We make pet electronics for a large retail chain, which reopens our prices every spring. The chain wants a pet treat camera for its own label: owners watch their pet by phone, talk to it and throw it a treat.

1. Volume is 60,000 a year. The aim is 36 euros ex works with its adapter, and the chain will ask for about 3 % less each year.
2. It stands on a shelf: at most 165 mm wide, 85 mm deep and 300 mm high, and at most 850 g empty.
3. It must also hang on two 3.5 mm screws with 7 mm heads, 80 mm apart, as on the chain's drilling template.
4. It holds 0.68 kg of dry treats, about 1 litre, in pieces of 6 to 13 mm.
5. From a shelf 1 m high it throws to three distances, chosen in the app. The longest is at least 1.7 m with an ordinary portion of about 3 g. A handful of 15 g, the most at once, must still go 1 m.
6. A single portion flies within 5 s of the command.
7. The app must know when treats run low, and whether a portion really fell.
8. The picture is 1080p and at least 140 degrees wide, by day and in the dark, with sound both ways.
9. Power comes from the chain's 5 V, 2 A adapter with a USB-C plug.
10. It is used indoors, up to 35 °C, among crumbs. Owners must be able to take out and wash, without tools, whatever stores and measures out the treats.
11. A thumb pushing with 50 N on the front or side of the base must leave no damage.
12. The maker is an injection moulder with hand assembly. Its moulds take at most four outside slides, and it has no two-material presses.

The designer's answer:

**Throwing from ten watts**

I start with the throw, because it sets the depth. From a port about 35 mm above a 1 m shelf, a treat launched 10° upward needs about 3.3 m/s to land 1.7 m away. Two spinning rollers would be simple, but a gap that grips a 6 mm treat crushes a 13 mm one. A motor driving a plunger directly would have to deliver about 0.09 J in 15 ms, or 6 W at the plunger, from a 10 W supply that also runs a camera. So a small motor winds a spring slowly, and the spring throws.

The barrel lies front to back, nose up 10°. Round treats then roll back against the plunger, and the shots shake crumbs down to the low rear end, where a slot lets them out through the base. Depth is tight: the plunger's face rests 10 mm behind the mouth, the plunger is 21 mm long and its travel is 30.9 mm, which makes 61.9 of the 62 mm to the rear wall.

The spring has 0.16 N/mm and is pressed 4 mm at rest, so it gives 0.6 N there and 5.4 N at a 30 mm pull. That stores (0.6 + 5.4)/2 × 30 mm = 0.09 J. The plunger is about 6 cm³ of acetal, 8 g. With 3 g of treats and the spring's share, 11.5 g leaves at √(2 × 0.09/0.0115) ≈ 4 m/s before friction. I expect about 1.9 m, and 1.6 and 1.3 m from pulls of 25 and 20 mm.

The price decides how those pulls are set. A second motor for the preload, or a solenoid for the release, would each add a bought part. Instead one crank does everything. Its pin pulls the plunger back until a sear drops in front of one of three teeth, and then the crank returns. Run further in reverse, a lobe on it lifts the sear. Each tooth stands 0.9 mm higher than the one behind it, so those still to pass clear the nose that has let go.

The crank needs at most 5.4 N × 17.5 mm = 0.095 N m, plus some side friction. The worm gearmotor is rated at 0.25 N m. Its shaft carries torque only, because the crank's hub runs in two bearings of the housing. At 13 rpm, or 78°/s, 137° out and back and 16° to fire take 3.7 s. With all its play the crank should still lift the sear about 20°, where the longest pull needs about 16°; that is an estimate to test.

The crank is sintered steel, tumbled smooth because it runs dry. The sear is nylon. Housing tray and cover are PC-ABS, tougher than ABS, since every shot ends in them. An empty shot stopped in an estimated 2.5 mm of rubber gives 2 × 0.09/0.0025 = 72 N.

**Measuring out three grams**

A flap under the hopper would close on 13 mm treats. I use a horizontal wheel with six pockets. Each holds about 4.4 cm³, which at 0.68 g/cm³ is 3 g. If the whole 6.7 N of treats lay on the wheel at a friction of 0.5, turning it would take 6.7 × 0.5 × 20 mm = 0.07 N m; the motor gives 0.2 N m.

A stall gives 0.4 N m. On half the flat of a 3 mm D-shaft that is some 50 MPa on average and twice that at the edge, too much for acetal. So the wheel is moulded over a sintered steel hexagon, 8 mm across flats. It slips on the shaft and lifts off for washing.

A hood covers 130° of the wheel over the drop hole. Its open sides must stop treats but yield to one that stands too high. Without a two-material press, the soft edges are separate silicone wipers with barbed tabs. The outlet is 62 mm across, under five of the largest treats, so arches can form; a blade on the wheel's hub reaches up and breaks them.

Below the deck, a chute that widens downward leads to the barrel. At the shortest pull the plunger's face stands at 30 mm and the inlet ends at 29.9 mm, so the inlet is clear at every pull. A light beam across the chute reports what falls. A clear guide in the well's wall lets an infrared pair on a board below see whether treats still cover the wheel.

**A skeleton under a one-piece shell**

Two shell halves would show a seam from top to bottom. One deep shell hides everything, but screws inside it could not be reached. So an ABS frame with four hollow towers carries panels, launcher, main board and deck. It is all wired in the open, and the shell slides down over it. The shell's openings on four sides use up the four slides. At 60,000 a year, one-minute cycles fill about 1,000 hours, so one single-cavity tool per large piece is enough.

The base could be aluminium, but the price says moulded ABS. The hopper is copolyester, the lid PP with a silicone lip seal. The hopper's 30° ramps are steeper than the 27° at which a friction of 0.5 holds treats. Two tabs latch it to the shell.

Thumbs load the panels, whose flanges lean on fins on the left-hand towers. A thumb midway across the side panel, level with the top of the fins, puts 25 N on each of two towers, 68.5 mm above the floor; a 14 mm tube with 1.8 mm walls then sees 9 MPa, and more if the thumb is off centre. Ribs carry that bending onward, and they are the weaker link.

For the view, one fixed 160° lens replaces a panning head and its motor. A foam ring keeps the night light out of it. The main board stands upright at the rear on an aluminium sheet that spreads the processor's heat.

Apart from the camera's flat cable and the antenna's coaxial lead, every lead ends in a keyed plug on that board. None crosses a moving joint. The light board's lead alone has seven ways, so no other fits its header.

**Assembly and access**

The launcher is closed first as a unit. Front panel, side grille, launcher and main board are screwed to the frame; then come chute, deck and plugs. The shell and its four screws follow, then bottom plate and pad. Wheel, hood, hopper and lid go in by hand. To repair the base, one lifts these out, takes out the shell's four screws and draws the shell up; plate and pad stay on.

**Check against the brief**

- Price: not costed. The single launch motor, fixed lens and ABS base serve it. Before release it has to be added up against 36 euros with the adapter, and against 3 % less each year.
- Size: met, 145.9 × 76.6 × 269 mm over button and lens glass, where 165 × 85 × 300 mm is allowed.
- Mass: about 750 g, an estimate to be weighed.
- Wall screws: met. The 8 mm keyholes with 4 mm slots are 80 mm apart.
- Capacity: met, just over 1 litre up to the lid. The cone round the outlet is only 25°, so a few last treats may stay; to empty itself it has to be steeper than 27°.
- Throw: 1.9 m with 3 g and 1.3 m with 15 g by calculation; to be tested.
- Time: 3.7 s when the first pocket delivers. With 10 mm treats perhaps a third of the steps come up empty, and each repeat takes 0.5 s. The crank's return hides about three steps. To be tested with real treats.
- Level and drop reports: to be tested. Lamp and sensor share one guide, whose own echo is perhaps 60 % of a full reading, so each unit stores its empty value at the works, before it is packed.
- Picture: 1080p, met by day. The 140° width isn't shown: if the lens's 160° is its diagonal, a 16:9 picture is only about 139° wide. The supplier has to state the angle across, or the lens must be wider. Night is to be tested: the module's infrared filter swings aside in the dark, since a fixed one would stop the night light too. Sound is to be tested.
- Power: the socket is USB-C. Launch motor stalled 0.8 A, amplifier 0.3 A and night light 0.13 A leave 0.77 A for the electronics. With the feed motor stalled too, at 0.6 A, only 0.17 A would be left, so the controller starts the motors one after the other and stops both as soon as an encoder shows a stall. To be tested.
- 35 °C: to be tested.
- Washing: met for hopper, lid, hood and wheel. The outlet has no shutter, so the hopper must be emptied first. Missed for the feed well, whose floor closes the wheel's pockets: it is part of the fixed deck. It needs a liner that lifts out, or the chain must say whether wiping is enough. Chute and launcher stay inside too. Crumbs land on the shelf under the base, where the pad hems them in; it needs a channel to its edge.
- Thumb: missed. On the side I estimate 19 MPa in the rear rib, where ABS bears about 21 for good; a thumb over one tower puts nearly all 50 N on it instead of 25, which makes up to 38 MPa. On the front the frame may reach 27 MPa, which would fail. A sharp lower corner in the port would gather the panel's stress, so it has a 2.5 mm radius, all below the barrel's floor; the panel may still be weak there. Before either mould is ordered, the frame's ribs round both left-hand towers and the port's corner have to be worked out for a thumb off centre too. The ribs need nearly twice their strength in bending, and the grille's feet and the launcher stand less than 1 mm from them. The model below still has the weak ribs, and no more than that radius at the corner. Both panels get pressed on the first article.
- Maker's limits: met. The shell uses all four slides, one a side, and the soft wipers are separate pieces.

design.py (build123d, millimetres) builds the pieces and their assembly, and ends with product, the parts list, where each made piece names the folder of its shop programs. Part 1 of 3:

FILE: design.py
"""Pet camera with a treat thrower.

A pocket wheel under the hopper drops a portion down a chute into the launcher. A gearmotor's crank pulls the
sprung plunger back until a sear drops in front of one of its three teeth, and returns. Run on in reverse,
the crank lifts the sear and the plunger fires; the tooth that held it sets the throw.
"""
from functools import cache
from math import asin, atan2, cos, degrees, radians, sin, tan

from build123d import *


# ---- Body
WIDTH, DEPTH, HEIGHT, CORNER = 145, 76, 269, 21
PAD_T, PAD_INSET = 1, 5  # rubber pad under the base
PLATE_TOP, SEAM = 4.5, 135
LID_T, REVEAL, SKIRT = 3, 0.6, 14
RIM = HEIGHT - LID_T - REVEAL
WALL, DRAFT, GAP = 2, 0.5, 0.15  # wall, least draft and the gap round inset pieces
EDGE_R, BLEND_R, ROOT_R = 0.4, 0.7, 0.8  # outer edges; mouths of slots and notches; inside corners
RIB_R = 0.5  # roots of ribs and bosses
SHUT_OFF = 3.5  # lean of the edges along which the halves of a mould shut on each other
RIM_LEAD = 0.8  # chamfer inside the rims of shell and hopper
SLOT_W, SLOT_H, SLOT_TOP = 20, 5.5, 130.5  # latch slots
KEYHOLE_X, KEYHOLE_Z, KEYHOLE_D, KEYHOLE_SLOT, KEYHOLE_RISE = 40, 92, 8, 4, 8  # for 3.5 mm wall screws

# ---- Thread-forming screws (ISO 7049 heads): thread, pilot hole, clearance hole, boss
SMALL, LARGE = (2.2, 1.8, 2.4, 5), (2.9, 2.4, 3.2, 6.5)
LEAD_IN, PILOT_L = 0.3, 8

# ---- Hopper and lid
HOPPER_WALL, FLOOR_T = 1.8, 2.4  # the floor's is taken upright
FLOOR_R = 1.2  # where floor and walls meet
RAMP_ANGLE, RAMP_X, RAMP_Z = 30, 31.5, 152
BOWL_ANGLE, OUTLET_R, OUTLET_Z = 25, 31, 138  # round outlet between the ramps
FINGER_X, FINGER_Y, FINGER_W, FINGER_T = 48, 16, 6, 1.3  # eight ribs reach into the shell and hold the seam flush
FINGER_INSET, FINGER_END, FINGER_LEAD = 2.25, 123, 3
NOTCH_W, NOTCH_H = 20, 9  # finger notches
TAB_W, TAB_SLIT, TAB_SINK, TAB_T = 16, 1, 2.6, 1.7
TAB_ROOT, TAB_KNEE, TAB_END, HOOK = 166, 153, 126.5, 1.6
TAB_STOP = 2.3  # ribs on the deck end a tab's travel here
GRIP_RIBS, GRIP_PITCH, GRIP_Z, GRIP_H = 7, 2.5, 138.5, 2
SKIRT_INSET, SKIRT_T = 3, 2.8
GROOVE_W, GROOVE_DEPTH, SEAL_Z = 2.4, 1.5, 254
SEAL_GRIP, SEAL_LIP, SEAL_PRESS = 0.2, 0.5, 0.35  # its foot is oversize in the groove; its thin lip folds against the hopper's wall
LAND_X, LAND_Y, LAND_W, LAND_H = 40, 14, 2, 0.95  # eight lands on the skirt centre the lid
LID_RIBS = (-36, 0, 36)

# ---- Front panel, in its own frame: x right, y up from the table, z out of its face
SUNK = 0.3
PANEL_W, PANEL_TOP, PANEL_R, PANEL_T = 101, 51.5, 11, 2.3
FLANGE_T, FLANGE_OUT, FLANGE_IN, FLANGE_FROM = 1.6, 2.3, 1.4, 8  # behind the shell's wall
PORT_X, PORT_Y, PORT_R, THROAT_T = 21.5, 19, 2.5, 1.6  # the radius eases the panel's stress at the port's lower inner corner
EYE_Y, LENS_X, DISH_D, DISH_BLEND, LENS_D, GLASS_D = 33, -33, 16.4, 1.2, 15, 10
WINDOW_X, WINDOW_D, PILL_STEP, PILL_W, PILL_H = -2, 11.5, 13, 3, 8
BAFFLE = (17.6, 15)  # wall round the night light, which shades the daylight sensor
COLUMNS, ROWS, GRILLE_SPAN, PITCH, GRILLE_Y, GRILLE_D = 40, 5, 96, 2.5, 6.5, 1.3
COLUMN_PITCH = GRILLE_SPAN / (COLUMNS - 1)
FOOT_Y, FOOT_T, FOOT_OVER = 10.5, 2, 3  # screwed feet of panel and side grille
PANEL_FOOT_X, PANEL_FOOT_REACH = GRILLE_SPAN / 2 - COLUMN_PITCH, 13.2
CAMERA_EAR, CAMERA_SEAT, LENS_RING = 9.6, 7.3, (21, 14.5, 2, 1.4)  # foam ring: outside, bore, free and fitted thickness
CAMERA_SCREWS = [(LENS_X + s * CAMERA_EAR, EYE_Y + s * CAMERA_EAR) for s in (-1, 1)]
CAMERA_BACK = 22
MIC_AT, MIC_POCKET = (-GRILLE_SPAN / 2 + 15 * COLUMN_PITCH, GRILLE_Y + 3 * PITCH), (3 * COLUMN_PITCH - 1, 3 * PITCH - 1, 3)
MIC_D, MIC_T, BOOT_LIP = 4, 1.5, 1.5

# ---- Side grille, in its own frame: x toward the front, y up from the table, z out of its face
SIDE_W, SIDE_TOP, SIDE_R, SIDE_T = 32, 81, 5, 2.5
SIDE_COLUMNS, SIDE_ROWS, SIDE_ROW_PITCH, DIMPLE_D, DIMPLE_DEPTH = 13, 30, 2.45, 1, 1
SIDE_PITCH, SIDE_Y = 2.4, 7
BUTTON_Y, BUTTON_D, BUTTON_PROUD = 21, 3.4, 1.2
BUTTON_GAP, KEY_TRAVEL = 0.3, 0.15  # idle travel, so that no tolerance holds the switch down; the switch's own travel
USB_Y, USB_RECESS = 14.5, (11.5, 5.6, 1.2)
USB_SHELL, USB_MOUTH, USB_H = (8.94, 3.16), (8.34, 2.56), 7.5  # USB Type-C receptacle
SIDE_SEAT = 7.7  # speaker and socket board lie this far behind the face
SPEAKER_Y, SPEAKER_EAR, SPEAKER_RING, GASKET = 59, 17, (22.5, 25.5), (21, 27, 2, 1.4)
SPEAKER_SCREWS = [(0, SPEAKER_Y + s * SPEAKER_EAR) for s in (-1, 1)]
VENT_ROWS = range(10, 13)  # open right through
SIDE_FOOT_X, SIDE_FOOT_W, SIDE_FOOT_REACH = 12.7, 6, 16.7

# ---- Frame and deck
LIP_INSET, LIP_T, LIP_H = 2.2, 1.4, 2
FRAME_Z, FRAME_INSET = 5.5, 4
RIB_X, REAR_RIB_Y, RIB_H = 51, 32, 6.5
KNEE_T = 3  # the short ribs that lead the rear towers' bending into the rear rib
TOWERS = [(sx * 58.5, sy * 23.5) for sx in (-1, 1) for sy in (-1, 1)]
TOWER_D, TOWER_WALL, TOWER_TOP = 14, 1.8, 103.5
STAY_T, STAY_OUT, PANEL_STAY, SIDE_STAY = 2.4, 1, 42, 76  # fins on the towers back the flanges of panel and side grille, to these heights
BASE_SCREWS, BASE_SEAT, BASE_BOSS_TOP = [(-39, -18), (-39, 20), (63, -9), (63, 9)], 3.6, 14
DECK_Z, DECK_INSET, DECK_RIM = 110, 3.2, 4
DECK_TOP = DECK_Z + WALL
DECK_SCAR = 0.5  # the deck's ends stand so much further from the shell, which leaves room for the scar of its gate
DUST_OUTLET = (25, 46, 22, 28.5)  # through frame, bottom plate and pad, under the barrel's low end
LUG = 5  # the shell's corner lugs reach this far past their screws

# ---- Feeder
WELL_R, WELL_TOP, COLLAR = 31, 134.8, (8, 9.3, 3)
WHEEL_Z, WHEEL_H, WHEEL_R, HUB_R, POCKETS, VANE_T = DECK_TOP + 0.5, 13, 30.5, 11.2, 6, 1.6
DRIVER_Z, DRIVER_AF, DRIVER_L, WHEEL_CAP, CAP_R = 114.3, 8, 13, 2, 5  # steel hexagon between the D-shaft and the wheel
DRIVER_TOP = DRIVER_Z + DRIVER_L - WHEEL_Z  # in the wheel
MAGNET, MAGNET_R, MAGNET_Z, MAGNET_WALL = (4, 3), 27, 0.9, 1.2  # one is moulded into each vane, for the index sensor
MAGNETS = [(MAGNET_R * sin(radians(k * 360 / POCKETS)), MAGNET_R * cos(radians(k * 360 / POCKETS))) for k in range(POCKETS)]
STIRRER_W, STIRRER_T, STIRRER_TOP = 18, 2, 160  # a blade on the hub breaks the arches that treats build over the wheel
STIRRER_RIBS = ((-4.5, 7.5), (0, 9), (4.5, 7.5))  # place and length: they make it oval, so that it fills the way between the wipers
DROP = (10.9, 29.3, 56)  # drop hole: radii and angle; it is as wide as a pocket
GATE_Z, GATE_T, GATE_W = 128.5, 1.8, 24
GATE_PEGS, PEG_D, PEG_L = [(37.8, s * 7.5) for s in (-1, 1)], 4, 7
HOOD_R, HOOD_WALL, HOOD_TOP, HOOD_EAVE, HOOD_FOOT = 30.6, 1.4, 151, 136, 126  # it roofs the drop hole, and its eaves lean on the hopper's outlet
BAY_R = STIRRER_W / 2 + 1  # the roof's bay for the stirrer
LEG_X = 27.7  # the leg is bevelled inside from this line, so that treats slide past its edges
WIPER_ANGLE, WIPER_R = 65, 19.5  # the middle of a wiper lies so far to each side of the drop hole
WIPER_T, WIPER_HALF, WIPER_TIP, WIPER_ROOT = 3, 9, 126.3, 147
WIPER_TABS, WIPER_TAB_W, BARB, BARB_H = (-5, 5), 5, 0.8, 3
SHAFT_D, SHAFT_FLAT, SHAFT_PLAY = 3, 2.5, 0.06  # D-shaft of both gearmotors, and its play in driver and crank
FEED_SHAFT, FEED_SCREWS, FEED_LENGTH = 14, [(0, s * 5.5) for s in (-1, 1)], 40
GUIDE_X, GUIDE_T, GUIDE_W, GUIDE_Z = -31.2, 2.8, 10, (107.5, WELL_TOP)  # light guide of the level sensor
CHUTE_X, CHUTE_BORE, CHUTE_R, CHUTE_WALL = 21.2, (23.2, 26), 3, 1.5  # the bore at its lower end, toward which it widens
SOCKET_H, SOCKET_WALL, SOCKET_LEAD = 2.5, 1.7, 15  # the chute is trapped between a socket on the deck and one on the launcher
BEAM_X, BEAM_Y, BEAM_EAR, BEAM_BODY, BEAM_NOTCH = 20, (-22.3, 22.3), 10.5, (12, 8, 8), 4
BEAM_SCREWS = [(BEAM_X + BEAM_EAR, y) for y in BEAM_Y]
ANTENNA_AT, ANTENNA = (-25, -27), (30, 8, 0.3)

# ---- Launcher, in its own frame: y runs back along the barrel from the mouth's floor
TILT, MOUTH = 10, (0, -33.2, 21.5)
BARREL_X, BARREL_W, BARREL_H, BOX_L, BOX_R, JOINT, PLAY = 35.5, 25, 30.3, 64, 51, 21, 0.2
BARREL_L, BARREL_R, REAR_WALL = BARREL_X - BARREL_W / 2, BARREL_X + BARREL_W / 2, BOX_L - WALL
MOTOR_BAY, SEAR_BAY, CRANK_BAY = (-16.4, -1.9), (0.5, 8.2), (10.4, BARREL_L - WALL)  # the two walls between them bear crank and sear
BAY_FRONT, CRANK_FRONT, BEARING_END = 15, 5, 40
RAIL_FROM, RAIL_TOP = 10.5, 27.75  # the barrel's left wall guides the plunger, which straddles it just under the roof
BOX_SCREWS = [(55, 18.5), (55, 38), (-22.7, 32), (-22.7, 48.5)]
BOX_FEET = [(55, 28), (-22.7, 22), (-22.7, 58.5)]
EAR_D, EAR_T, SPIGOT_D, BOSS_L = 7, 2.5, 4.5, 9.5
INLET_Y, INLET = 16.7, (24.6, 26.4)
CHUTE_SCAR = 7  # a gap in the socket's rear wall clears the scar of the chute's gate
DUST_SLOT = (27, 44, 57.5, REAR_WALL - 0.05)  # at the height of the spring's peg; it widens toward the floor
FLARE = (1.1, 3)  # the barrel's mouth is so much wider a side at the joint, over this length
LEAD_WINDOWS = [(-13.5, -4.5, 48, 60), (1, 7, 47, 56)]
PISTON_X, PISTON_Y, PISTON_Z = (BARREL_L + 0.15, BARREL_R - 0.4), (10, 31), (0.2, 30.05)  # at rest its roof covers most of the inlet
PADDLE_T, PISTON_WALL, PISTON_ROOF = 2.5, 1.75, 2
PISTON_LEAD = 0.8  # chamfers that lead the plunger past the joint in the barrel's wall, and its post into the spring
FLANGE_X, FLANGE_Y, FLANGE_FOOT, WEB_X = (15.2, CRANK_BAY[1] - 0.15), (13.5, 16), 1, 19  # the crank pulls on this flange, and it strikes the bumper
PULLS, STROKE = (20, 25, 30), 30.9  # at each of these pulls the whole inlet lies in front of the plunger
# Each tooth stands higher than the one behind it, so that those still to pass clear the sear that has let it go
LEDGE_Z, TOOTH_FLOOR, TOOTH_H, TOOTH_STEP, TOOTH_CREST, TOOTH_RAMP = 16.8, 18.3, 1.5, 0.9, 0.5, 40
# The spring has 0.16 N/mm: 0.6 N at rest, 5.4 N cocked. From a shelf 1 m high, the three pulls throw one pocketful (3 g)
# about 1.3, 1.6 and 1.9 m, and the longest throws 15 g 1.3 m.
SPRING_D, SPRING_WIRE, SPRING_COILS, SPRING_FREE = 11, 0.7, 14, 53.5
SPRING_AT = (32.5, PISTON_Y[0] + PADDLE_T, 15)  # in line with the centre of mass of plunger and portion
SPRING_FITTED = REAR_WALL - SPRING_AT[1]
POST_W, POST_T, POST_L, PEG_REACH = 8.8, 1.8, 14, 4.2  # ribbed guides in the spring's two ends
BUMPER = (FLANGE_Y[0] - CRANK_FRONT, 7.5, 5)
AXLE_Y, MOTOR_FACE, LAUNCH_SHAFT, GEARBOX = 26, -2.1, 14, (-9, 11, 18, 14)  # gearbox: from, to, height, thickness
CAN_D, CAN_L, ENCODER_L = 15.5, 19, 5
CRANK_X = (MOTOR_BAY[1] + PLAY, 10.9, 14.4, 20.4)  # hub from, arm from, arm to, pin to
CRANK_R, PIN_D, HUB_D, ARM_W, CHEEK_D = 17.5, 4, 7.5, 6, 9.2
ELBOW, LOBE, LOBE_W = (9.5, -38), (6.2, 187), 2.4  # radius, and angle from the pin: the arm is bent round the sear's tail, which the lobe presses
PARK, WIND = 158, 137  # the parked pin lies so far round from the rear; the turn for the longest pull
FIRE, TRIP = 16, 19  # turned back so far, the crank fires; it has so much travel, for the play of the bearings and the home switch
SEAR_Y, SEAR_D, TAIL, NOSE_R, NOSE_T, NOSE_X, LIFT = 36, 4, (3.8, 2.4), 13.5, 1.5, 18.3, 24.5
SEAT_AT, SEAT_L, SEAT_T, PIP = (3.6, 6.5), 9.5, 2, (3, 2)  # the sear's spring presses on this arm
SEAR_SPRING = (4, 0.3, 6, 11.5)  # outside, wire, coils, free length: 0.9 N
SEAR_SPRING_FITTED = BARREL_H - JOINT - SEAT_T / 2
HOME_AT, HOME_EAR = (7, 50.5, 4.6), 7.5
FLAG_T, FLAG_Y, FLAG_DROP = 1.7, (10.5, 16), 12.4  # it leaves the home switch's beam only once the crank has fired the sear

# ---- Boards, each in its own frame with the parts' side up
MAIN_AT, MAIN_SIZE, MAIN_T = (-15, 24.2, 76), (70, 50), 1.6
MAIN_HOLES = [(sx * 30.5, sy * 20.5) for sx in (-1, 1) for sy in (-1, 1)]
SOC_AT, RADIO_AT, CAMERA_SOCKET = (-6, -3), (20, 8), (-17, -19.5)
LIGHT_WAYS = 7  # no other lead has as many, so that none can be plugged into the light board's 5 V
MAIN_PLUGS = {  # ways, x, y, turn
    "level": (5, -20, 20.5, 0), "feed": (6, -7.5, 20.5, 0), "emitter": (2, 4, 20.5, 0),
    "light": (LIGHT_WAYS, -2.1, -20.5, 180), "launch": (6, 11.2, -20.5, 180), "home": (3, 22, -20.5, 180),
    "speaker": (2, -30.5, 11.5, 90), "microphone": (2, -30.5, -11.5, 90), "receiver": (3, 30.5, -8, 270)}
POWER_PLUG, PLUG_H, POWER_PLUG_H = (-29.5, 0), 7.3, 8.5
SPREADER_T, STANDOFF_L, STANDOFF_D, THERMAL_PAD = 1.2, 4, 4.2, (14, 3.5)
LEG_W, LEG_Z, LEG_REACH, SPREADER_TAB = 21.5, 15, 25, (-15, 1, 8)
SPREADER_SCREWS = [(-45, 8), (-33.5, 8)]
THIN_BOARD, BOARD_R = 1.2, 1.5
LIGHT_SIZE, LIGHT_SEAT, LIGHT_HOLES, LIGHT_PLUG = (-18, 14, 26, 49), 6.8, [(-13, 44.5), (9, 44.5)], (WINDOW_X, 44.5)
SOCKET_SIZE, SOCKET_HOLES, SOCKET_PLUG = (-9.3, 9.3, 9.5, 38.5), [(s * 5.8, 24.5) for s in (-1, 1)], (0, 33)
LEVEL_SIZE, LEVEL_SEAT, LEVEL_HOLES, LEVEL_PLUG = (-46, -24, -15, 15), 105, [(-38, s * 11.5) for s in (-1, 1)], (-40, 0)
SWITCH = (3, 2.5, 1.2, 1.6)  # B3U-1000P: length, width, case, overall

# ---- Frames of the sub-assemblies
FRONT = Location(Plane((0, -DEPTH / 2 + SUNK, 0), (1, 0, 0), (0, -1, 0)))
SIDE = Location(Plane((-WIDTH / 2 + SUNK, 0, 0), (0, -1, 0), (-1, 0, 0)))
MAIN = Location(Plane(MAIN_AT, (1, 0, 0), (0, -1, 0)))
LAUNCH = Location(MOUTH, (-TILT, 0, 0))
AXLE = LAUNCH * Location(Plane((0, AXLE_Y, JOINT), (0, 1, 0), (1, 0, 0)))
ROOF = LAUNCH * Pos(BARREL_X, INLET_Y, BARREL_H + WALL)
CHUTE_AXIS = Vector(CHUTE_X, 0, DECK_Z) - ROOF.position
CHUTE = Location(Plane(ROOF.position, Vector(0, CHUTE_AXIS.Z, -CHUTE_AXIS.Y).cross(CHUTE_AXIS), CHUTE_AXIS))
CUT = Mode.SUBTRACT


def at(frame, x, y, z):
    """A point of a sub-assembly in the product's frame."""
    return tuple((frame * Pos(x, y, z)).position)


# ---- Sketches and features that many pieces share

def outline(inset=0, width=0, short=0):
    """The body's rounded outline, set in by inset, and at its two ends by short more; with width, a band inside it."""
    with BuildSketch() as sketch:
        RectangleRounded(WIDTH - 2 * (inset + short), DEPTH - 2 * inset, CORNER - inset)
        if width:
            RectangleRounded(WIDTH - 2 * (inset + short + width), DEPTH - 2 * (inset + width), CORNER - inset - width, mode=CUT)
    return sketch.sketch


def rect(x0, x1, y0, y1, radius=0):
    with BuildSketch() as sketch:
        with Locations(((x0 + x1) / 2, (y0 + y1) / 2)):
            if radius:
                RectangleRounded(abs(x1 - x0), abs(y1 - y0), radius)
            else:
                Rectangle(abs(x1 - x0), abs(y1 - y0))
    return sketch.sketch


def centred(place, w, h, radius=0):
    return rect(place[0] - w / 2, place[0] + w / 2, place[1] - h / 2, place[1] + h / 2, radius)


def discs(d, places=((0, 0),), bore=0):
    with BuildSketch() as sketch:
        with Locations(*places):
            Circle(d / 2)
            if bore:
                Circle(bore / 2, mode=CUT)
    return sketch.sketch


def pill(w, h, places=((0, 0),)):
    with BuildSketch() as sketch:
        with Locations(*places):
            SlotOverall(max(w, h), min(w, h), rotation=90 * (h > w))
    return sketch.sketch


def arch(width, bottom, top, radius):
    """A field with round upper corners."""
    with BuildSketch() as sketch:
        add(rect(-width / 2, width / 2, bottom, top))
        fillet(sketch.vertices().group_by(Axis.Y)[-1], radius)
    return sketch.sketch


def sector(inner, outer, angle):
    with BuildSketch() as sketch:
        with BuildLine():
            far = CenterArc((0, 0), outer, -angle / 2, angle)
            near = CenterArc((0, 0), inner, -angle / 2, angle)
            Line(near @ 0, far @ 0)
            Line(near @ 1, far @ 1)
        make_face()
    return sketch.sketch


def d_section(play=0):
    """The gearmotors' D-shaft, or a bore that is larger by play."""
    with BuildSketch() as sketch:
        Circle((SHAFT_D + play) / 2)
        add(rect(SHAFT_FLAT - SHAFT_D / 2 + play / 2, SHAFT_D, -SHAFT_D, SHAFT_D), mode=CUT)
    return sketch.sketch


def hexagon(across_flats):
    with BuildSketch() as sketch:
        RegularPolygon(across_flats / 2, 6, major_radius=False)
        fillet(sketch.vertices(), ROOT_R)
    return sketch.sketch


def polar(radius, angle):
    return radius * cos(radians(angle)), radius * sin(radians(angle))


def bar(start, end, width):
    """A round-ended bar between two centres."""
    with BuildSketch() as sketch:
        SlotCenterPoint(((start[0] + end[0]) / 2, (start[1] + end[1]) / 2), end, width)
    return sketch.sketch


def straight(sketch, z0, z1, mode=Mode.ADD):
    extrude(sketch.moved(Pos(0, 0, z0)), z1 - z0, dir=(0, 0, 1), mode=mode)


def drafted(sketch, z0, z1, mode=Mode.ADD, draft=DRAFT):
    """Extrudes the sketch from z0, where it has its size, to z1, where it is smaller by the draft."""
    feature = extrude(sketch, abs(z1 - z0), dir=(0, 0, 1), taper=draft, mode=Mode.PRIVATE)
    add((feature if z1 > z0 else feature.mirror(Plane.XY)).moved(Pos(0, 0, z0)), mode=mode)


def edges_at(part, z):
    return part.edges().filter_by(lambda edge: abs(edge.bounding_box().min.Z - z) + abs(edge.bounding_box().max.Z - z) < 0.01)


def edges_in(part, low, high):
    """The edges that lie wholly within a box."""
    return part.edges().filter_by(lambda edge: all(a - 0.01 < b and c < d + 0.01 for a, b, c, d in zip(low, edge.bounding_box().min, edge.bounding_box().max, high)))


def round_roots(part, z, radius, way=1):
    """Rounds the roots of the walls, ribs and bosses that stand on the level z, or with way -1 hang from it."""
    heights = [(face, way * (face.center().Z - z)) for face in part.faces()]
    floors = {edge for face, height in heights if abs(height) < 0.01 for edge in face.edges()}
    walls = {edge for face, height in heights if height > 0.01 for edge in face.edges()}
    fillet(edges_at(part, z).filter_by(lambda edge: edge in floors and edge in walls), radius)


def blended_mouth(sketch, radius):
    """What a round blend takes from the mouth of an opening whose face lies at z = 0."""
    with BuildPart() as rim:
        straight(offset(sketch, 2 * radius, mode=Mode.PRIVATE), -2 * radius, 0)
    with BuildPart() as blended:
        add(rim.part)
        straight(sketch, -2 * radius, 0, CUT)
        fillet(blended.faces().sort_by(Axis.Z)[-1].inner_wires()[0].edges(), radius)
    return rim.part - blended.part


def ring(outside, bore, place, root, top, draft=1):
    """A round wall, drafted inside and out."""
    with BuildPart(mode=Mode.PRIVATE) as wall:
        drafted(discs(outside, [place]), root, top, draft=draft)
        drafted(discs(bore, [place]), root, top, CUT, -draft)
    add(wall.part)


def bores(d, places, mouth, end, draft=DRAFT):
    """Cored holes with a lead-in chamfer; seats that grip have no draft."""
    drafted(discs(d, places), mouth, end, CUT, draft)
    drafted(discs(d + 2 * LEAD_IN, places), mouth, mouth + (LEAD_IN if end > mouth else -LEAD_IN), CUT, 45)


def bosses(screw, places, root, top, end):
    """Screw bosses from root to top, with pilot holes from the top to end."""
    drafted(discs(screw[3], places), root, top)
    bores(screw[1], places, top, end)


def forked_foot(x, width, back, reach):
    """A foot on the back of a panel; its screw slot is open along the mould's pull."""
    drafted(rect(x - width / 2, x + width / 2, FOOT_Y, FOOT_Y + FOOT_T), -back, -reach - FOOT_OVER)
    drafted(centred((x, FOOT_Y + FOOT_T / 2), SMALL[2] + 0.1, 2 * FOOT_T), -reach - FOOT_OVER, -reach + SMALL[2] / 2, CUT)


def foot_faces(back, reach):
    """Heights of a drafted foot's underside and top at its screw."""
    thinning = (reach - back) * tan(radians(DRAFT))
    return FOOT_Y + thinning, FOOT_Y + FOOT_T - thinning


PANEL_SCREWS = [at(FRONT, s * PANEL_FOOT_X, 0, -PANEL_FOOT_REACH)[:2] for s in (-1, 1)]
SIDE_SCREWS = [at(SIDE, s * SIDE_FOOT_X, 0, -SIDE_FOOT_REACH)[:2] for s in (-1, 1)]
LAUNCHER_SCREWS = [at(LAUNCH, x, y, JOINT) for x, y in BOX_FEET]


# ---- Hopper and lid

def ramp(x):
    return RAMP_Z + (x - RAMP_X) * tan(radians(RAMP_ANGLE))


def under_bowl(sunk):
    """All that lies under the outlet's conical floor, sunk by so much."""
    foot = OUTLET_R - (OUTLET_Z - sunk - SEAM) / tan(radians(BOWL_ANGLE))
    with BuildPart() as part:
        with BuildSketch(Plane.XZ):
            Polygon((foot, SEAM), (WIDTH, SEAM), (WIDTH, SEAM + (WIDTH - foot) * tan(radians(BOWL_ANGLE))), align=None)
        revolve(axis=Axis.Z)
    return part.part


def floor_edges(room):
    """The edges of a room that lie between the hopper's two rims."""
    return edges_in(room, (-WIDTH, -DEPTH, SEAM + 1), (WIDTH, DEPTH, RIM - 1))


@cache
def treat_room():
    """The hopper's inside, down through its outlet."""
    with BuildPart() as part:
        drafted(outline(HOPPER_WALL), RIM, SEAM)
        with BuildSketch(Plane.XZ):
            Polygon((RAMP_X - 0.2, SEAM), (WIDTH, SEAM), (WIDTH, ramp(WIDTH)), (RAMP_X, RAMP_Z), align=None)
            mirror(about=Plane.YZ)
        extrude(amount=DEPTH, both=True, mode=CUT)
        add(under_bowl(0), mode=CUT)
        fillet(floor_edges(part), FLOOR_R)
        drafted(discs(2 * OUTLET_R), OUTLET_Z + FLOOR_R, SEAM)
        drafted(outline(HOPPER_WALL - RIM_LEAD + PLAY), RIM, RIM - 2 * RIM_LEAD, draft=25)
    return part.part


@cache
def tab_zones():
    """The two strips from which the latch tabs and their slits are cut."""
    back = WIDTH / 2 - TAB_SINK - TAB_T
    with BuildPart() as part:
        with BuildSketch(Plane.XZ):
            Polygon((back, TAB_END), (WIDTH / 2, TAB_END), (WIDTH / 2, ramp(WIDTH / 2) - FLOOR_T), (back - 0.4, ramp(back - 0.4) - FLOOR_T), align=None)
            mirror(about=Plane.YZ)
        extrude(amount=TAB_W / 2 + TAB_SLIT, both=True)
    return part.part


def fingers(inset):
    """The section of the hopper's locating ribs, from inset inward."""
    inner = FINGER_INSET + FINGER_W
    with BuildSketch() as sketch:
        for sx in (-1, 1):
            for sy in (-1, 1):
                add(rect(sx * FINGER_X - FINGER_T / 2, sx * FINGER_X + FINGER_T / 2, sy * (DEPTH / 2 - inner), sy * (DEPTH / 2 - inset)))
                add(rect(sx * (WIDTH / 2 - inner), sx * (WIDTH / 2 - inset), sy * FINGER_Y - FINGER_T / 2, sy * FINGER_Y + FINGER_T / 2))
    return sketch.sketch


@cache
def room_under_ramps():
    wall = RAMP_X + 1.7
    with BuildPart() as part:
        with BuildSketch(Plane.XZ):
            Polygon((wall + 0.3, SEAM), (WIDTH, SEAM), (WIDTH, ramp(WIDTH) - FLOOR_T), (wall + 0.5, ramp(wall + 0.5) - FLOOR_T), align=None)
            mirror(about=Plane.YZ)
        extrude(amount=DEPTH, both=True)
        add(under_bowl(FLOOR_T))
        drafted(outline(WALL), SEAM, ramp(WIDTH / 2), Mode.INTERSECT)
        fillet(floor_edges(part), FLOOR_R)
        drafted(discs(2 * (OUTLET_R + HOPPER_WALL)), OUTLET_Z, SEAM, CUT)
        add(tab_zones(), mode=CUT)
        fillet(floor_edges(part).filter_by(Axis.Y).filter_by(lambda edge: abs(edge.length - TAB_W - 2 * TAB_SLIT) < 0.01), ROOT_R)
        drafted(fingers(1), SEAM, ramp(WIDTH / 2), CUT, -DRAFT)
        fillet(part.edges(Select.NEW) - edges_at(part, SEAM), RIB_R)
    return part.part


def make_hopper():
    side, face = WIDTH / 2, WIDTH / 2 - TAB_SINK
    with BuildPart() as part:
        straight(outline(), SEAM, RIM)
        fillet(part.edges().group_by(Axis.Z)[0] + part.edges().group_by(Axis.Z)[-1], EDGE_R)
        add(room_under_ramps(), mode=CUT)
        add(treat_room(), mode=CUT)
        add(tab_zones())
        with BuildPart(mode=Mode.PRIVATE) as tips:  # the ribs' ends, tapered to find the shell's rim
            drafted(fingers(FINGER_INSET), SEAM, FINGER_END)
            drafted(outline(FINGER_INSET + FINGER_LEAD), FINGER_END, SEAM, Mode.INTERSECT, -40)
        add(tips.part)
        with BuildSketch(Plane.XZ):  # the tabs' scooped faces and their hooks
            with BuildLine():
                TangentArc((face, TAB_KNEE), (side, TAB_ROOT), tangent=(0, 1))
                Polyline((face, TAB_KNEE), (face, SLOT_TOP - PLAY), (face + HOOK, SLOT_TOP - PLAY), (face + HOOK, SLOT_TOP - 1),
                         (face - TAB_T / 3, TAB_END), (side + 1, TAB_END), (side + 1, TAB_ROOT), (side, TAB_ROOT))
            make_face()
            mirror(about=Plane.YZ)
        extrude(amount=TAB_W / 2 + TAB_SLIT, both=True, mode=CUT)
        with BuildSketch(Plane.XZ):  # grip ribs
            with Locations(*[(s * face, GRIP_Z + k * GRIP_PITCH, 0) for s in (-1, 1) for k in range(GRIP_RIBS)]):
                RectangleRounded(2 * GRIP_H, GRIP_PITCH / 2, 0.5)
            Rectangle(2 * face - 1, 2 * HEIGHT, mode=CUT)
        extrude(amount=TAB_W / 2, both=True)
        with BuildSketch(Plane.YZ):  # slits beside the tabs
            for s in (-1, 1):
                add(rect(s * TAB_W / 2, s * (TAB_W / 2 + TAB_SLIT), TAB_END, TAB_ROOT))
        slits = extrude(amount=side, both=True, mode=Mode.PRIVATE)
        add(slits & tab_zones(), mode=CUT)
        with BuildSketch(Plane.YZ):  # finger notches under the lid
            add(rect(-NOTCH_W / 2, NOTCH_W / 2, RIM - NOTCH_H, HEIGHT, 1.5))
        extrude(amount=side, both=True, mode=CUT)
        for s in (-1, 1):
            add(blended_mouth(rect(-NOTCH_W / 2, NOTCH_W / 2, RIM - NOTCH_H, HEIGHT + NOTCH_H, 1.5), BLEND_R).moved(Rot(90, s * 90, 0) * Pos(0, 0, side)), mode=CUT)
    return part.part


def make_lid():
    end = HEIGHT - LID_T - SKIRT
    with BuildPart() as part:
        drafted(outline(), HEIGHT - LID_T, HEIGHT, draft=1)
        fillet(part.edges().group_by(Axis.Z)[-1], 2 * EDGE_R)
        straight(outline(1), RIM, HEIGHT - LID_T)
        straight(outline(SKIRT_INSET), end, RIM)
        chamfer(part.edges().group_by(Axis.Z)[0], LEAD_IN)
        straight(outline(SKIRT_INSET - 1, GROOVE_DEPTH + 1), SEAL_Z - GROOVE_W / 2, SEAL_Z + GROOVE_W / 2, CUT)
        for plane, skirt, place in ((Plane.YZ, DEPTH / 2 - SKIRT_INSET, LAND_X), (Plane.XZ, WIDTH / 2 - SKIRT_INSET, LAND_Y)):
            with BuildSketch(plane.offset(-place), plane.offset(place)):  # lands
                foot = SEAL_Z + GROOVE_W
                Polygon((skirt - 1, foot), (skirt, foot), (skirt + LAND_H, foot + 3), (skirt + LAND_H, RIM), (skirt - 1, RIM), align=None)
                mirror(about=Plane.YZ)
            extrude(amount=LAND_W / 2, both=True)
        drafted(outline(SKIRT_INSET + SKIRT_T), end, HEIGHT - WALL, CUT)
        for x in LID_RIBS:
            drafted(centred((x, 0), 1.2, DEPTH - 2 * SKIRT_INSET - SKIRT_T), HEIGHT - WALL, HEIGHT - WALL - 4)
    return part.part


def make_lid_seal():
    """A lip seal. Its foot is drawn short round the skirt and thick in the groove, so that it stays there."""
    wall, foot = HOPPER_WALL + (RIM - SEAL_Z) * tan(radians(DRAFT)), (GROOVE_W + SEAL_GRIP) / 2
    with BuildPart() as part:
        straight(outline(SKIRT_INSET + PLAY, GROOVE_DEPTH - PLAY + SEAL_GRIP), -foot, foot)
        straight(outline(wall - SEAL_PRESS, SKIRT_INSET - 1), -SEAL_LIP, 0)
    return part.part


# ---- Base

@cache
def shell_rooms():
    """The shell's inside below and above the deck."""
    with BuildPart() as below:
        drafted(outline(WALL), PLATE_TOP, DECK_TOP)
    with BuildPart() as above:
        drafted(outline(WALL + 0.1), SEAM, DECK_TOP)
        fillet(edges_at(above, DECK_TOP), RIB_R)
        drafted(outline(WALL + 0.1 - RIM_LEAD), SEAM, SEAM - 2 * RIM_LEAD, draft=30)
    return below.part, above.part


def make_shell():
    with BuildPart() as part:
        straight(outline(), PLATE_TOP, SEAM)
        fillet(part.edges().group_by(Axis.Z)[0] + part.edges().group_by(Axis.Z)[-1], EDGE_R)
        add(shell_rooms(), mode=CUT)
        with BuildSketch(Plane.XY.offset(DECK_TOP)):  # corner lugs
            for x, y in TOWERS:
                add(rect(x - LUG * x / abs(x), 2 * x, y - LUG * y / abs(y), 2 * y, LUG))
            add(outline(1), mode=Mode.INTERSECT)
            add(discs(LARGE[2], TOWERS), mode=CUT)
        extrude(amount=WALL)
        round_roots(part, DECK_TOP + WALL, ROOT_R)
        with BuildSketch(Plane.XZ):  # opening for the front panel
            add(arch(PANEL_W + 2 * GAP, 0, PANEL_TOP + GAP, PANEL_R + GAP))
        extrude(amount=DEPTH, mode=CUT)
        with BuildSketch(Plane.YZ):  # opening for the side grille
            add(arch(SIDE_W + 2 * GAP, 0, SIDE_TOP + GAP, SIDE_R + GAP))
        extrude(amount=-WIDTH, mode=CUT)
        with BuildSketch(Plane.YZ):  # latch slots
            add(rect(-SLOT_W / 2, SLOT_W / 2, SLOT_TOP - SLOT_H, SLOT_TOP, 1.8))
        extrude(amount=WIDTH, both=True, mode=CUT)
        for x in (-WIDTH / 2, WIDTH / 2):
            fillet(edges_in(part, (x, -SLOT_W / 2, SLOT_TOP - SLOT_H), (x, SLOT_W / 2, SLOT_TOP)), BLEND_R)
        with BuildSketch(Plane.XZ):  # keyholes in the back
            add(discs(KEYHOLE_D, [(s * KEYHOLE_X, KEYHOLE_Z) for s in (-1, 1)]))
            add(pill(KEYHOLE_SLOT, KEYHOLE_RISE + KEYHOLE_SLOT, [(s * KEYHOLE_X, KEYHOLE_Z + KEYHOLE_RISE / 2) for s in (-1, 1)]))
        extrude(amount=-DEPTH, mode=CUT)
    return part.part


def make_bottom_plate():
    floor = PAD_T + WALL
    with BuildPart() as part:
        drafted(outline(), PLATE_TOP, PAD_T, draft=2)
        fillet(part.edges().group_by(Axis.Z)[0], 2 * EDGE_R)
        with BuildSketch(Plane.XY.offset(PLATE_TOP)):  # lip that centres the shell
            add(outline(LIP_INSET))
            add(rect(-PANEL_W / 2 - 3, PANEL_W / 2 + 3, -DEPTH, 0), mode=CUT)
            add(rect(-WIDTH, 0, -SIDE_W / 2 - 3, SIDE_W / 2 + 3), mode=CUT)
        extrude(amount=LIP_H)
        drafted(outline(LIP_INSET + LIP_T), PLATE_TOP + LIP_H, floor, CUT, 1)
        fillet(edges_at(part, floor), ROOT_R)
        for x in (-20, 10, 40):  # ribs under the frame
            straight(centred((x, 0), 1.2, DEPTH - 12), floor, FRAME_Z)
        straight(discs(10, BASE_SCREWS), floor, FRAME_Z)
        straight(discs(6.2, BASE_SCREWS), PAD_T, BASE_SEAT, CUT)
        straight(discs(LARGE[2], BASE_SCREWS), PAD_T, FRAME_Z, CUT)
        straight(offset(rect(*DUST_OUTLET, 2), 1.4, mode=Mode.PRIVATE), floor, FRAME_Z)
        drafted(rect(*DUST_OUTLET, 2), FRAME_Z, PAD_T, CUT)
    return part.part


def make_foot_pad():
    with BuildPart() as part:
        straight(outline(PAD_INSET), 0, PAD_T)
        straight(rect(*DUST_OUTLET, 2), 0, PAD_T, CUT)
    return part.part


def make_frame():
    floor = FRAME_Z + WALL
    with BuildPart() as part:
        straight(outline(), FRAME_Z, floor)
        drafted(discs(TOWER_D, TOWERS), floor, TOWER_TOP, draft=1)
        stays = [(TOWERS[0], at(FRONT, -PANEL_W / 2 - STAY_OUT, 0, -PANEL_T - FLANGE_T - STAY_T / 2 - 0.1), PANEL_STAY)]
        stays += [(tower, at(SIDE, s * (SIDE_W / 2 + STAY_OUT + LEAD_IN), 0, -SIDE_T - FLANGE_T - STAY_T / 2 - 0.1), SIDE_STAY) for tower, s in zip(TOWERS, (1, -1))]
        for (x, y), (tip_x, tip_y, _), top in stays:
            drafted(bar((x, y), (tip_x, tip_y), STAY_T), floor, top)
            fillet(part.edges(Select.NEW).filter_by(lambda edge: edge.bounding_box().size.Z > RIB_H), ROOT_R)
        with BuildSketch() as ribs:  # they make up for the dust outlet, and tie the towers to each other and to the base screws
            left, right = [(s * RIB_X, REAR_RIB_Y) for s in (-1, 1)]
            fore, aft = [(-RIB_X, y) for _, y in BASE_SCREWS[:2]]
            round_floor = (TOWERS[0], fore, aft, TOWERS[1], left, right, TOWERS[3], BASE_SCREWS[3], BASE_SCREWS[2], TOWERS[2])
            for run in (round_floor, (fore, BASE_SCREWS[0]), (aft, BASE_SCREWS[1])):
                for ends in zip(run, run[1:]):
                    add(bar(*ends, WALL))
            for tower, corner in ((TOWERS[1], left), (TOWERS[3], right)):
                add(bar(tower, corner, KNEE_T))
            add(discs(TOWER_D - 1, TOWERS))
            for amount in (WALL, -WALL):  # round corners where they meet each other and the towers
                offset(amount=amount)
        drafted(ribs.sketch, floor, floor + RIB_H)
        with BuildSketch() as low_ribs:  # under the panel's feet and the launcher, they stiffen the floor round the panel's screws
            for tower, (x, y), end in zip(TOWERS[::2], PANEL_SCREWS, (BASE_SCREWS[0][1], 0)):
                add(bar(tower, (x, y), WALL))
                add(bar((x, y), (x, end), WALL))
        drafted(low_ribs.sketch, floor, FOOT_Y - PLAY)
        drafted(discs(TOWER_D - 2 * TOWER_WALL, TOWERS), FRAME_Z, TOWER_TOP - WALL, CUT, 1)
        bosses(LARGE, TOWERS, TOWER_TOP, DECK_Z, TOWER_TOP - WALL)
        drafted(discs(LARGE[3], BASE_SCREWS), floor, BASE_BOSS_TOP)
        bores(LARGE[1], BASE_SCREWS, FRAME_Z, BASE_BOSS_TOP)
        bosses(SMALL, PANEL_SCREWS, floor, foot_faces(PANEL_T, PANEL_FOOT_REACH)[0], FRAME_Z)
        bosses(SMALL, SIDE_SCREWS, floor, foot_faces(SIDE_T, SIDE_FOOT_REACH)[0], FRAME_Z)
        bosses(LARGE, SPREADER_SCREWS, floor, LEG_Z, FRAME_Z)
        for x, y, z in LAUNCHER_SCREWS:  # tall bosses, cored from below
            top = z - EAR_T / 2
            drafted(discs(LARGE[3] + 1, [(x, y)]), floor, top)
            bores(LARGE[1], [(x, y)], top, top - PILOT_L)
            drafted(discs(LARGE[2] + 1, [(x, y)]), FRAME_Z, top - PILOT_L - 1.5, CUT)
        round_roots(part, floor, ROOT_R / 2)
        straight(outline(0, FRAME_INSET), FRAME_Z, floor + WALL, CUT)
        straight(rect(*DUST_OUTLET, 2), FRAME_Z, floor, CUT)
    return part.part


# ---- Front panel and what it carries

def port(grown=0):
    with BuildSketch() as sketch:
        add(arch(PANEL_W + 2 * grown, PORT_Y - grown, PANEL_TOP + grown, PANEL_R + grown))
        add(rect(-WIDTH, PORT_X - grown, 0, HEIGHT), mode=CUT)
        fillet(sketch.vertices().sort_by_distance((PORT_X - grown, PORT_Y - grown, 0))[0], PORT_R + grown)
    return sketch.sketch


PILLS = [(WINDOW_X + s * PILL_STEP, EYE_Y) for s in (-1, 1)]


def make_front_panel():
    back = -PANEL_T
    mouth = Plane(FRONT.inverse() * LAUNCH * Location(Plane((0, -SUNK, 0), z_dir=(0, -1, 0))))
    with BuildPart() as part:
        drafted(port(THROAT_T), back, back - 9, draft=1)  # throat, cut to the launcher's tilted mouth
        split(bisect_by=mouth, keep=Keep.TOP)
        straight(arch(PANEL_W, PLATE_TOP, PANEL_TOP, PANEL_R), back, 0)
        with BuildSketch(Plane.XY.offset(back)):
            add(arch(PANEL_W + 2 * FLANGE_OUT, FLANGE_FROM, PANEL_TOP + FLANGE_OUT, PANEL_R + FLANGE_OUT))
            add(arch(PANEL_W - 2 * FLANGE_IN, 0, PANEL_TOP - FLANGE_IN, PANEL_R - FLANGE_IN), mode=CUT)
        extrude(amount=-FLANGE_T)
        straight(port(), back, 0, CUT)
        drafted(port(), back, back - 9, CUT, -1)
        straight(discs(DISH_D, [(LENS_X, EYE_Y)]), back, 0, CUT)
        fillet(edges_in(part, (LENS_X - DISH_D, EYE_Y - DISH_D, 0), (LENS_X + DISH_D, EYE_Y + DISH_D, 0)), DISH_BLEND)
        straight(discs(WINDOW_D + 0.1, [(WINDOW_X, EYE_Y)]), back, 0, CUT)
        straight(pill(PILL_W + 0.1, PILL_H + 0.1, PILLS), back, 0, CUT)
        with BuildSketch():
            with Locations((0, GRILLE_Y + (ROWS - 1) * PITCH / 2)), GridLocations(COLUMN_PITCH, PITCH, COLUMNS, ROWS):
                Circle(GRILLE_D / 2)
        extrude(amount=back, mode=CUT)
        with BuildSketch(Plane.XY.offset(back)):  # pocket for the microphone
            add(centred(MIC_AT, MIC_POCKET[0] + 2, MIC_POCKET[1] + 2))
            add(centred(MIC_AT, *MIC_POCKET[:2]), mode=CUT)
        extrude(amount=-MIC_POCKET[2])
        ring(*BAFFLE, (WINDOW_X, EYE_Y), back, -LIGHT_SEAT + 0.1)
        bosses(SMALL, CAMERA_SCREWS, back, -CAMERA_SEAT, -1.6)
        bosses(SMALL, LIGHT_HOLES, back, -LIGHT_SEAT, -1)
        for s in (-1, 1):
            forked_foot(s * PANEL_FOOT_X, 3 * COLUMN_PITCH, PANEL_T, PANEL_FOOT_REACH)
    return part.part


def make_round_window():
    with BuildPart() as part:
        straight(discs(WINDOW_D), -PANEL_T, 0)
        straight(discs(WINDOW_D + 2.2), -PANEL_T - 1.2, -PANEL_T)  # its flange leaves room in the baffle for the scar of the gate
        drafted(discs(WINDOW_D - 3), -PANEL_T - 1.2, -1.5, CUT, 5)
    return part.part


def make_pill_window():
    with BuildPart() as part:
        straight(pill(PILL_W, PILL_H), -PANEL_T, 0)
        straight(pill(PILL_W + 2.5, PILL_H + 2.5), -PANEL_T - 1.2, -PANEL_T)
    return part.part


def make_camera():
    """Lens barrel on an M12 x 0.5 holder with its swinging infrared filter and round sensor board."""
    ears = [(x - LENS_X, y - EYE_Y) for x, y in CAMERA_SCREWS]
    with BuildPart() as part:
        straight(discs(LENS_D), -CAMERA_SEAT, SUNK)
        chamfer(part.edges().group_by(Axis.Z)[-1], 0.6)
        straight(discs(GLASS_D), -1, SUNK, CUT)
        straight(discs(20), -CAMERA_SEAT - 1.5, -PANEL_T - LENS_RING[3])
        with BuildSketch(Plane.XY.offset(-CAMERA_SEAT)):
            SlotCenterPoint((0, 0), ears[1], SMALL[3])
            add(discs(SMALL[2], ears), mode=CUT)
        extrude(amount=-1.5)
        straight(discs(19), -17, -CAMERA_SEAT)  # room for the filter to swing aside
        straight(discs(20), -18.2, -17)
        straight(centred((0, 0), 16, 4), -CAMERA_BACK, -18.2)
    return part.part


def make_lens_glass():
    with BuildPart() as part:
        with BuildSketch(Plane.XZ):
            with BuildLine():
                Polyline((0, 0.9), (0, -1), (GLASS_D / 2, -1), (GLASS_D / 2, -0.2))
                TangentArc((0, 0.9), (GLASS_D / 2, -0.2), tangent=(1, 0))
            make_face()
        revolve(axis=Axis.Z)
    return part.part


def make_lens_ring():
    with BuildPart() as part:
        straight(discs(LENS_RING[0], bore=LENS_RING[1]), 0, LENS_RING[2])
    return part.part


def make_microphone_boot():
    with BuildPart() as part:
        straight(centred((0, 0), MIC_POCKET[0] + 0.2, MIC_POCKET[1] + 0.2, 0.6), 0, -MIC_POCKET[2] - 1)
        straight(discs(2), 0, -BOOT_LIP, CUT)
        bores(MIC_D - 0.25, [(0, 0)], -MIC_POCKET[2] - 1, -BOOT_LIP, 0)
    return part.part


def make_microphone():
    with BuildPart() as part:
        straight(discs(MIC_D), 0, -MIC_T)
    return part.part

# ---- Side grille and what it carries

def make_side_grille():
    back = -SIDE_T
    dimples, holes = [], []
    for row in range(SIDE_ROWS):
        for column in range(SIDE_COLUMNS):
            x, y = (column - SIDE_COLUMNS // 2) * SIDE_PITCH, SIDE_Y + row * SIDE_ROW_PITCH
            corner = row == SIDE_ROWS - 1 and column in (0, SIDE_COLUMNS - 1)
            socket = abs(x) < USB_RECESS[0] / 2 + 1 and abs(y - USB_Y) < USB_RECESS[1] / 2 + 1
            button = abs(complex(x, y - BUTTON_Y)) < BUTTON_D / 2 + 1.6
            sound = abs(complex(x, y - SPEAKER_Y)) < SPEAKER_RING[0] / 2 - 1
            vent = row in VENT_ROWS and abs(x) < SIDE_FOOT_X
            if not (corner or socket or button):
                (holes if sound or vent else dimples).append((x, y))
    with BuildPart() as part:
        straight(arch(SIDE_W, PLATE_TOP, SIDE_TOP, SIDE_R), back, 0)
        with BuildSketch(Plane.XY.offset(back)):
            add(arch(SIDE_W + 2 * FLANGE_OUT, FLANGE_FROM, SIDE_TOP + FLANGE_OUT, SIDE_R + FLANGE_OUT))
            add(arch(SIDE_W - 2 * FLANGE_IN, 0, SIDE_TOP - FLANGE_IN, SIDE_R - FLANGE_IN), mode=CUT)
        extrude(amount=-FLANGE_T)
        for s in (-1, 1):
            edge = SIDE_FOOT_X + SIDE_FOOT_W / 2
            drafted(rect(s * (edge - 1.4), s * edge, FOOT_Y, SPEAKER_Y + 12), back, -SIDE_SEAT + 0.5)  # stiffening ribs
            forked_foot(s * SIDE_FOOT_X, SIDE_FOOT_W, SIDE_T, SIDE_FOOT_REACH)
        ring(SPEAKER_RING[1], SPEAKER_RING[0], (0, SPEAKER_Y), back, -SIDE_SEAT + GASKET[3])
        bosses(SMALL, SPEAKER_SCREWS + SOCKET_HOLES, back, -SIDE_SEAT, back + 0.4)
        fillet(edges_in(part, (FLANGE_IN - SIDE_W / 2, FOOT_Y, back), (SIDE_W / 2 - FLANGE_IN, SIDE_TOP - FLANGE_IN, back)), RIB_R)  # roots on its back
        straight(pill(*USB_RECESS[:2], [(0, USB_Y)]), -USB_RECESS[2], 0, CUT)
        fillet(edges_in(part, (-USB_RECESS[0], USB_Y - USB_RECESS[1], 0), (USB_RECESS[0], USB_Y + USB_RECESS[1], 0)), BLEND_R)
        straight(pill(USB_SHELL[0] + 0.4, USB_SHELL[1] + 0.4, [(0, USB_Y)]), back, 0, CUT)
        bores(BUTTON_D + 0.3, [(0, BUTTON_Y)], back, 0, 0)
        straight(discs(DIMPLE_D, dimples), -DIMPLE_DEPTH, 0, CUT)
        straight(discs(DIMPLE_D, holes), back, 0, CUT)
    return part.part


def make_button():
    with BuildPart() as part:
        drafted(discs(BUTTON_D), -SIDE_T, BUTTON_PROUD)
        fillet(part.edges().group_by(Axis.Z)[-1], EDGE_R)
        straight(discs(BUTTON_D + 2), -SIDE_T - 1, -SIDE_T)
        drafted(discs(2.4), -SIDE_T - 1, -SIDE_SEAT + SWITCH[3] + BUTTON_GAP, draft=2)
    return part.part


def make_switch():
    with BuildPart() as part:
        straight(centred((0, 0), *SWITCH[:2]), 0, SWITCH[2])
        straight(discs(1.6), 0.3, SWITCH[2], CUT)
    return part.part


def make_switch_stem():
    with BuildPart() as part:
        straight(discs(1.5), 0.3 + KEY_TRAVEL, SWITCH[3])
    return part.part


def make_usb_socket():
    with BuildPart() as part:
        straight(pill(*USB_SHELL), 0, USB_H)
        straight(pill(*USB_MOUTH), USB_H - 6.2, USB_H, CUT)
        straight(centred((0, 0), 6.7, 0.7), 0, USB_H - 1.7)
    return part.part


def make_speaker():
    with BuildPart() as part:
        straight(centred((0, 0), 28, 40, 8), -1.5, 0)
        straight(discs(SMALL[2], [(0, s * SPEAKER_EAR) for s in (-1, 1)]), -1.5, 0, CUT)
        drafted(discs(26), -1.5, -5, draft=45)
        straight(discs(16), -9, -5)
        drafted(discs(GASKET[0]), 0, -2.5, CUT, 60)
    return part.part


def make_speaker_gasket():
    with BuildPart() as part:
        straight(discs(GASKET[1], bore=GASKET[0]), 0, GASKET[2])
    return part.part


# ---- Feeder

def chute_tube(grown=0, sharp=False):
    """The chute's bore, or a prism that is larger by grown, in the chute's frame and longer than it at both ends."""
    with BuildPart() as part:
        drafted(centred((0, 0), CHUTE_BORE[0] + 2 * grown, CHUTE_BORE[1] + 2 * grown, 0 if sharp else CHUTE_R + grown), -10, CHUTE_AXIS.length + 10)
    return part.part


def chute_socket(frame):
    """A wall round the chute's end, flared to lead it in. It stands on z = 0 of frame."""
    with BuildPart():
        add(chute_tube(CHUTE_WALL + GAP, sharp=True).moved(frame.inverse() * CHUTE))
        corners = section(section_by=Plane.XY, mode=Mode.PRIVATE).vertices()
    with BuildSketch() as seat:
        Polygon(*sorted(((v.X, v.Y) for v in corners), key=lambda p: atan2(p[1], p[0])), align=None)
        fillet(seat.vertices(), CHUTE_R + CHUTE_WALL - 0.5)
    with BuildPart() as part:
        drafted(offset(seat.sketch, SOCKET_WALL, mode=Mode.PRIVATE), 0, SOCKET_H)
        drafted(seat.sketch, 0, SOCKET_H, CUT, -SOCKET_LEAD)
    return part.part.moved(frame)


def make_deck():
    spreader_y = MAIN_AT[1] + STANDOFF_L - SPREADER_T / 2
    with BuildPart() as part:
        straight(outline(DECK_INSET, short=DECK_SCAR), DECK_Z, DECK_TOP)
        drafted(outline(DECK_INSET, 1.5, DECK_SCAR), DECK_Z, DECK_Z - DECK_RIM)
        round_roots(part, DECK_Z, ROOT_R, -1)
        ring(2 * WELL_R + 4.4, 2 * WELL_R, (0, 0), DECK_TOP, WELL_TOP, DRAFT)
        round_roots(part, DECK_TOP, ROOT_R)
        with BuildPart(mode=Mode.PRIVATE) as socket:
            add(chute_socket(Location((CHUTE_X, 0, DECK_Z), (180, 0, 0))))
            straight(centred((0, 0), CHUTE_X, 16), DECK_Z - SOCKET_H, DECK_Z, CUT)  # it is open toward the motor
        add(socket.part)
        straight(discs(2 * COLLAR[1], bore=2 * COLLAR[0]), DECK_TOP, DECK_TOP + COLLAR[2])
        straight(discs(6.2), DECK_Z, DECK_TOP, CUT)  # the motor's pilot
        straight(discs(2.2, FEED_SCREWS), DECK_Z, DECK_TOP, CUT)
        with BuildSketch(Plane.XY.offset(DECK_Z)) as drop:
            add(sector(*DROP))
            fillet(drop.vertices(), CHUTE_R)
        extrude(amount=WALL, mode=CUT)
        drafted(rect(WELL_R - 5, WELL_R + 5, -GATE_W / 2 - 0.3, GATE_W / 2 + 0.3), SEAM, GATE_Z, CUT, 1)  # the gate's seat
        drafted(discs(PEG_D + 3.6, GATE_PEGS), DECK_TOP, GATE_Z)
        for x, y in GATE_PEGS:  # their sockets are tied to the well's wall, and cored from below
            drafted(rect(WELL_R, x, y - 0.9, y + 0.9), DECK_TOP, GATE_Z)
        bores(PEG_D + 0.2, GATE_PEGS, GATE_Z, GATE_Z - PEG_L - 0.5)
        drafted(discs(PEG_D, GATE_PEGS), DECK_Z - SOCKET_H, GATE_Z - PEG_L - 2, CUT)
        drafted(rect(GUIDE_X - GUIDE_T - 1, GUIDE_X + 2, -GUIDE_W / 2 - 0.35, GUIDE_W / 2 + 0.35), SEAM, DECK_TOP, CUT)
        straight(centred((GUIDE_X - GUIDE_T / 2, 0), GUIDE_T + 0.2, GUIDE_W + 0.2), DECK_Z, DECK_TOP, CUT)
        bosses(SMALL, LEVEL_HOLES, DECK_Z, LEVEL_SEAT, DECK_TOP - 1.1)
        drafted(discs(SMALL[3], BEAM_SCREWS), DECK_TOP, DECK_TOP + 4.5)
        bores(SMALL[1], BEAM_SCREWS, DECK_Z, DECK_TOP + 3.2)
        straight(discs(LARGE[3] + 3.2, TOWERS), DECK_Z - 2.5, DECK_Z)  # sockets for the frame's towers
        bores(LARGE[3] + 0.2, TOWERS, DECK_Z - 2.5, DECK_Z, 0)
        straight(discs(LARGE[2], TOWERS), DECK_Z, DECK_TOP, CUT)
        stop = WIDTH / 2 - TAB_SINK - TAB_T - TAB_STOP
        for sx in (-1, 1):  # ribs that keep the latch tabs from being overbent
            for sy in (-1, 1):
                drafted(centred((sx * (stop - 4.5), sy * TAB_W / 4), 9, 1.5), DECK_TOP, SLOT_TOP)
        for s in (-1, 1):  # fork that steadies the heat spreader
            drafted(centred((MAIN_AT[0] + sum(SPREADER_TAB[:2]) / 2, spreader_y + s * 1.5), 12, 1.5), DECK_Z, DECK_Z - 5, draft=2)
    return part.part


def stirrer():
    """A ribbed blade, in the wheel's frame."""
    top = STIRRER_TOP - WHEEL_Z
    with BuildPart() as part:
        drafted(pill(STIRRER_W, STIRRER_T), WHEEL_H, top)
        for x, length in STIRRER_RIBS:
            drafted(pill(STIRRER_T, length, [(x, 0)]), WHEEL_H, top)
        fillet(edges_at(part, top), RIB_R)
    return part.part


def make_feed_wheel():
    """It lifts off the motor's shaft, to be washed."""
    top, mouth, socket_r = DRIVER_TOP + WHEEL_CAP, DRIVER_Z - WHEEL_Z, DRIVER_AF / 2 + 2.2
    thinning = WHEEL_H * tan(radians(1))
    with BuildSketch() as pockets:  # at their mouths
        add(discs(2 * (WHEEL_R - VANE_T + thinning), bore=2 * (HUB_R - thinning)))
        with PolarLocations(0, POCKETS // 2):
            Rectangle(VANE_T - thinning, 2 * WHEEL_R, mode=CUT)
        fillet(pockets.vertices(), ROOT_R + thinning)
    with BuildPart() as part:
        drafted(discs(2 * WHEEL_R), 0, WHEEL_H, draft=1)
        drafted(pockets.sketch, WHEEL_H, 0, CUT, 1)
        with BuildPart(mode=Mode.PRIVATE) as pod:
            with Locations(MAGNETS[0]):
                Cone(MAGNET[0] / 2 + MAGNET_WALL, MAGNET[0] / 2 + MAGNET_WALL - 0.1, MAGNET_Z + MAGNET[1] + MAGNET_WALL, align=(Align.CENTER, Align.CENTER, Align.MIN))
            fillet(pod.edges().group_by(Axis.Z)[-1], ROOT_R)
        with PolarLocations(0, POCKETS):
            add(pod.part)
        with Locations(*[(x, y, MAGNET_Z) for x, y in MAGNETS]):
            add(make_magnet(), mode=CUT)
        straight(discs(MAGNET[0] - 1.5, MAGNETS), 0, MAGNET_Z, CUT)  # left by the pins that the magnets stand on
        with BuildSketch(Plane.XZ):  # the hub's cap
            Polygon((0, WHEEL_H), (HUB_R - thinning - 0.1, WHEEL_H), (CAP_R, top), (0, top), align=None)
        revolve(axis=Axis.Z)
        add(stirrer())
        fillet(part.edges(Select.NEW), RIB_R)
        with BuildSketch(Plane.XZ) as hollow:  # it is hollow over the deck's collar, round the socket for the driver
            inside = COLLAR[1] + 0.25
            Polygon((0, 0), (inside, 0), (inside - 0.15, WHEEL_H - 1.2), (socket_r + 0.2, DRIVER_TOP - 1), (socket_r, mouth), (0, mouth), align=None)
            fillet(hollow.vertices().sort_by(Axis.Y)[-2:], ROOT_R)
        revolve(axis=Axis.Z, mode=CUT)
        straight(hexagon(DRIVER_AF), mouth, DRIVER_TOP, CUT)
    return part.part


def make_wheel_driver():
    """It slips over the D-shaft, and spreads its torque over a hexagon that the acetal wheel can bear."""
    with BuildPart() as part:
        straight(hexagon(DRIVER_AF), 0, DRIVER_L)
        straight(d_section(SHAFT_PLAY), 0, DRIVER_L, CUT)
    return part.part


def make_magnet():
    with BuildPart() as part:
        straight(discs(MAGNET[0]), 0, MAGNET[1])
        chamfer(part.edges().filter_by(GeomType.CIRCLE), 0.15)
    return part.part


def beyond_wipers(distance):
    """All that lies further than distance from the wipers' middle planes, on the hopper's side."""
    with BuildSketch() as sketch:
        for s in (-1, 1):
            add(rect(-DEPTH, DEPTH, s * distance, s * DEPTH).rotate(Axis.Z, s * WIPER_ANGLE))
    return sketch.sketch


def hood(top):
    """The outside of the gate's hood, in the gate's frame."""
    with BuildPart() as part:
        for z in (HOOD_FOOT - GATE_Z, top):
            drafted(discs(2 * HOOD_R), 0, z, draft=1)
        drafted(beyond_wipers(WIPER_T / 2 + HOOD_WALL), top, HOOD_FOOT - GATE_Z, CUT, SHUT_OFF)
        drafted(discs(2 * BAY_R), WIPER_ROOT - GATE_Z, top, CUT, -SHUT_OFF)
    return part.part


def under_eaves():
    """The hood's wall comes down only as a leg, which closes the well's notch and keeps the wheel on. This lies to both sides of it."""
    eave, foot, toe = HOOD_EAVE - GATE_Z, HOOD_FOOT - GATE_Z, GATE_W / 2 - 0.2
    knee = toe + (eave - foot) * tan(radians(SHUT_OFF))
    with BuildPart() as part:
        with BuildSketch(Plane.YZ):
            Polygon((toe, foot), (WIDTH, foot), (WIDTH, eave), (knee, eave), align=None)
            mirror(about=Plane.YZ)
        extrude(amount=WIDTH, both=True)
    return part.part
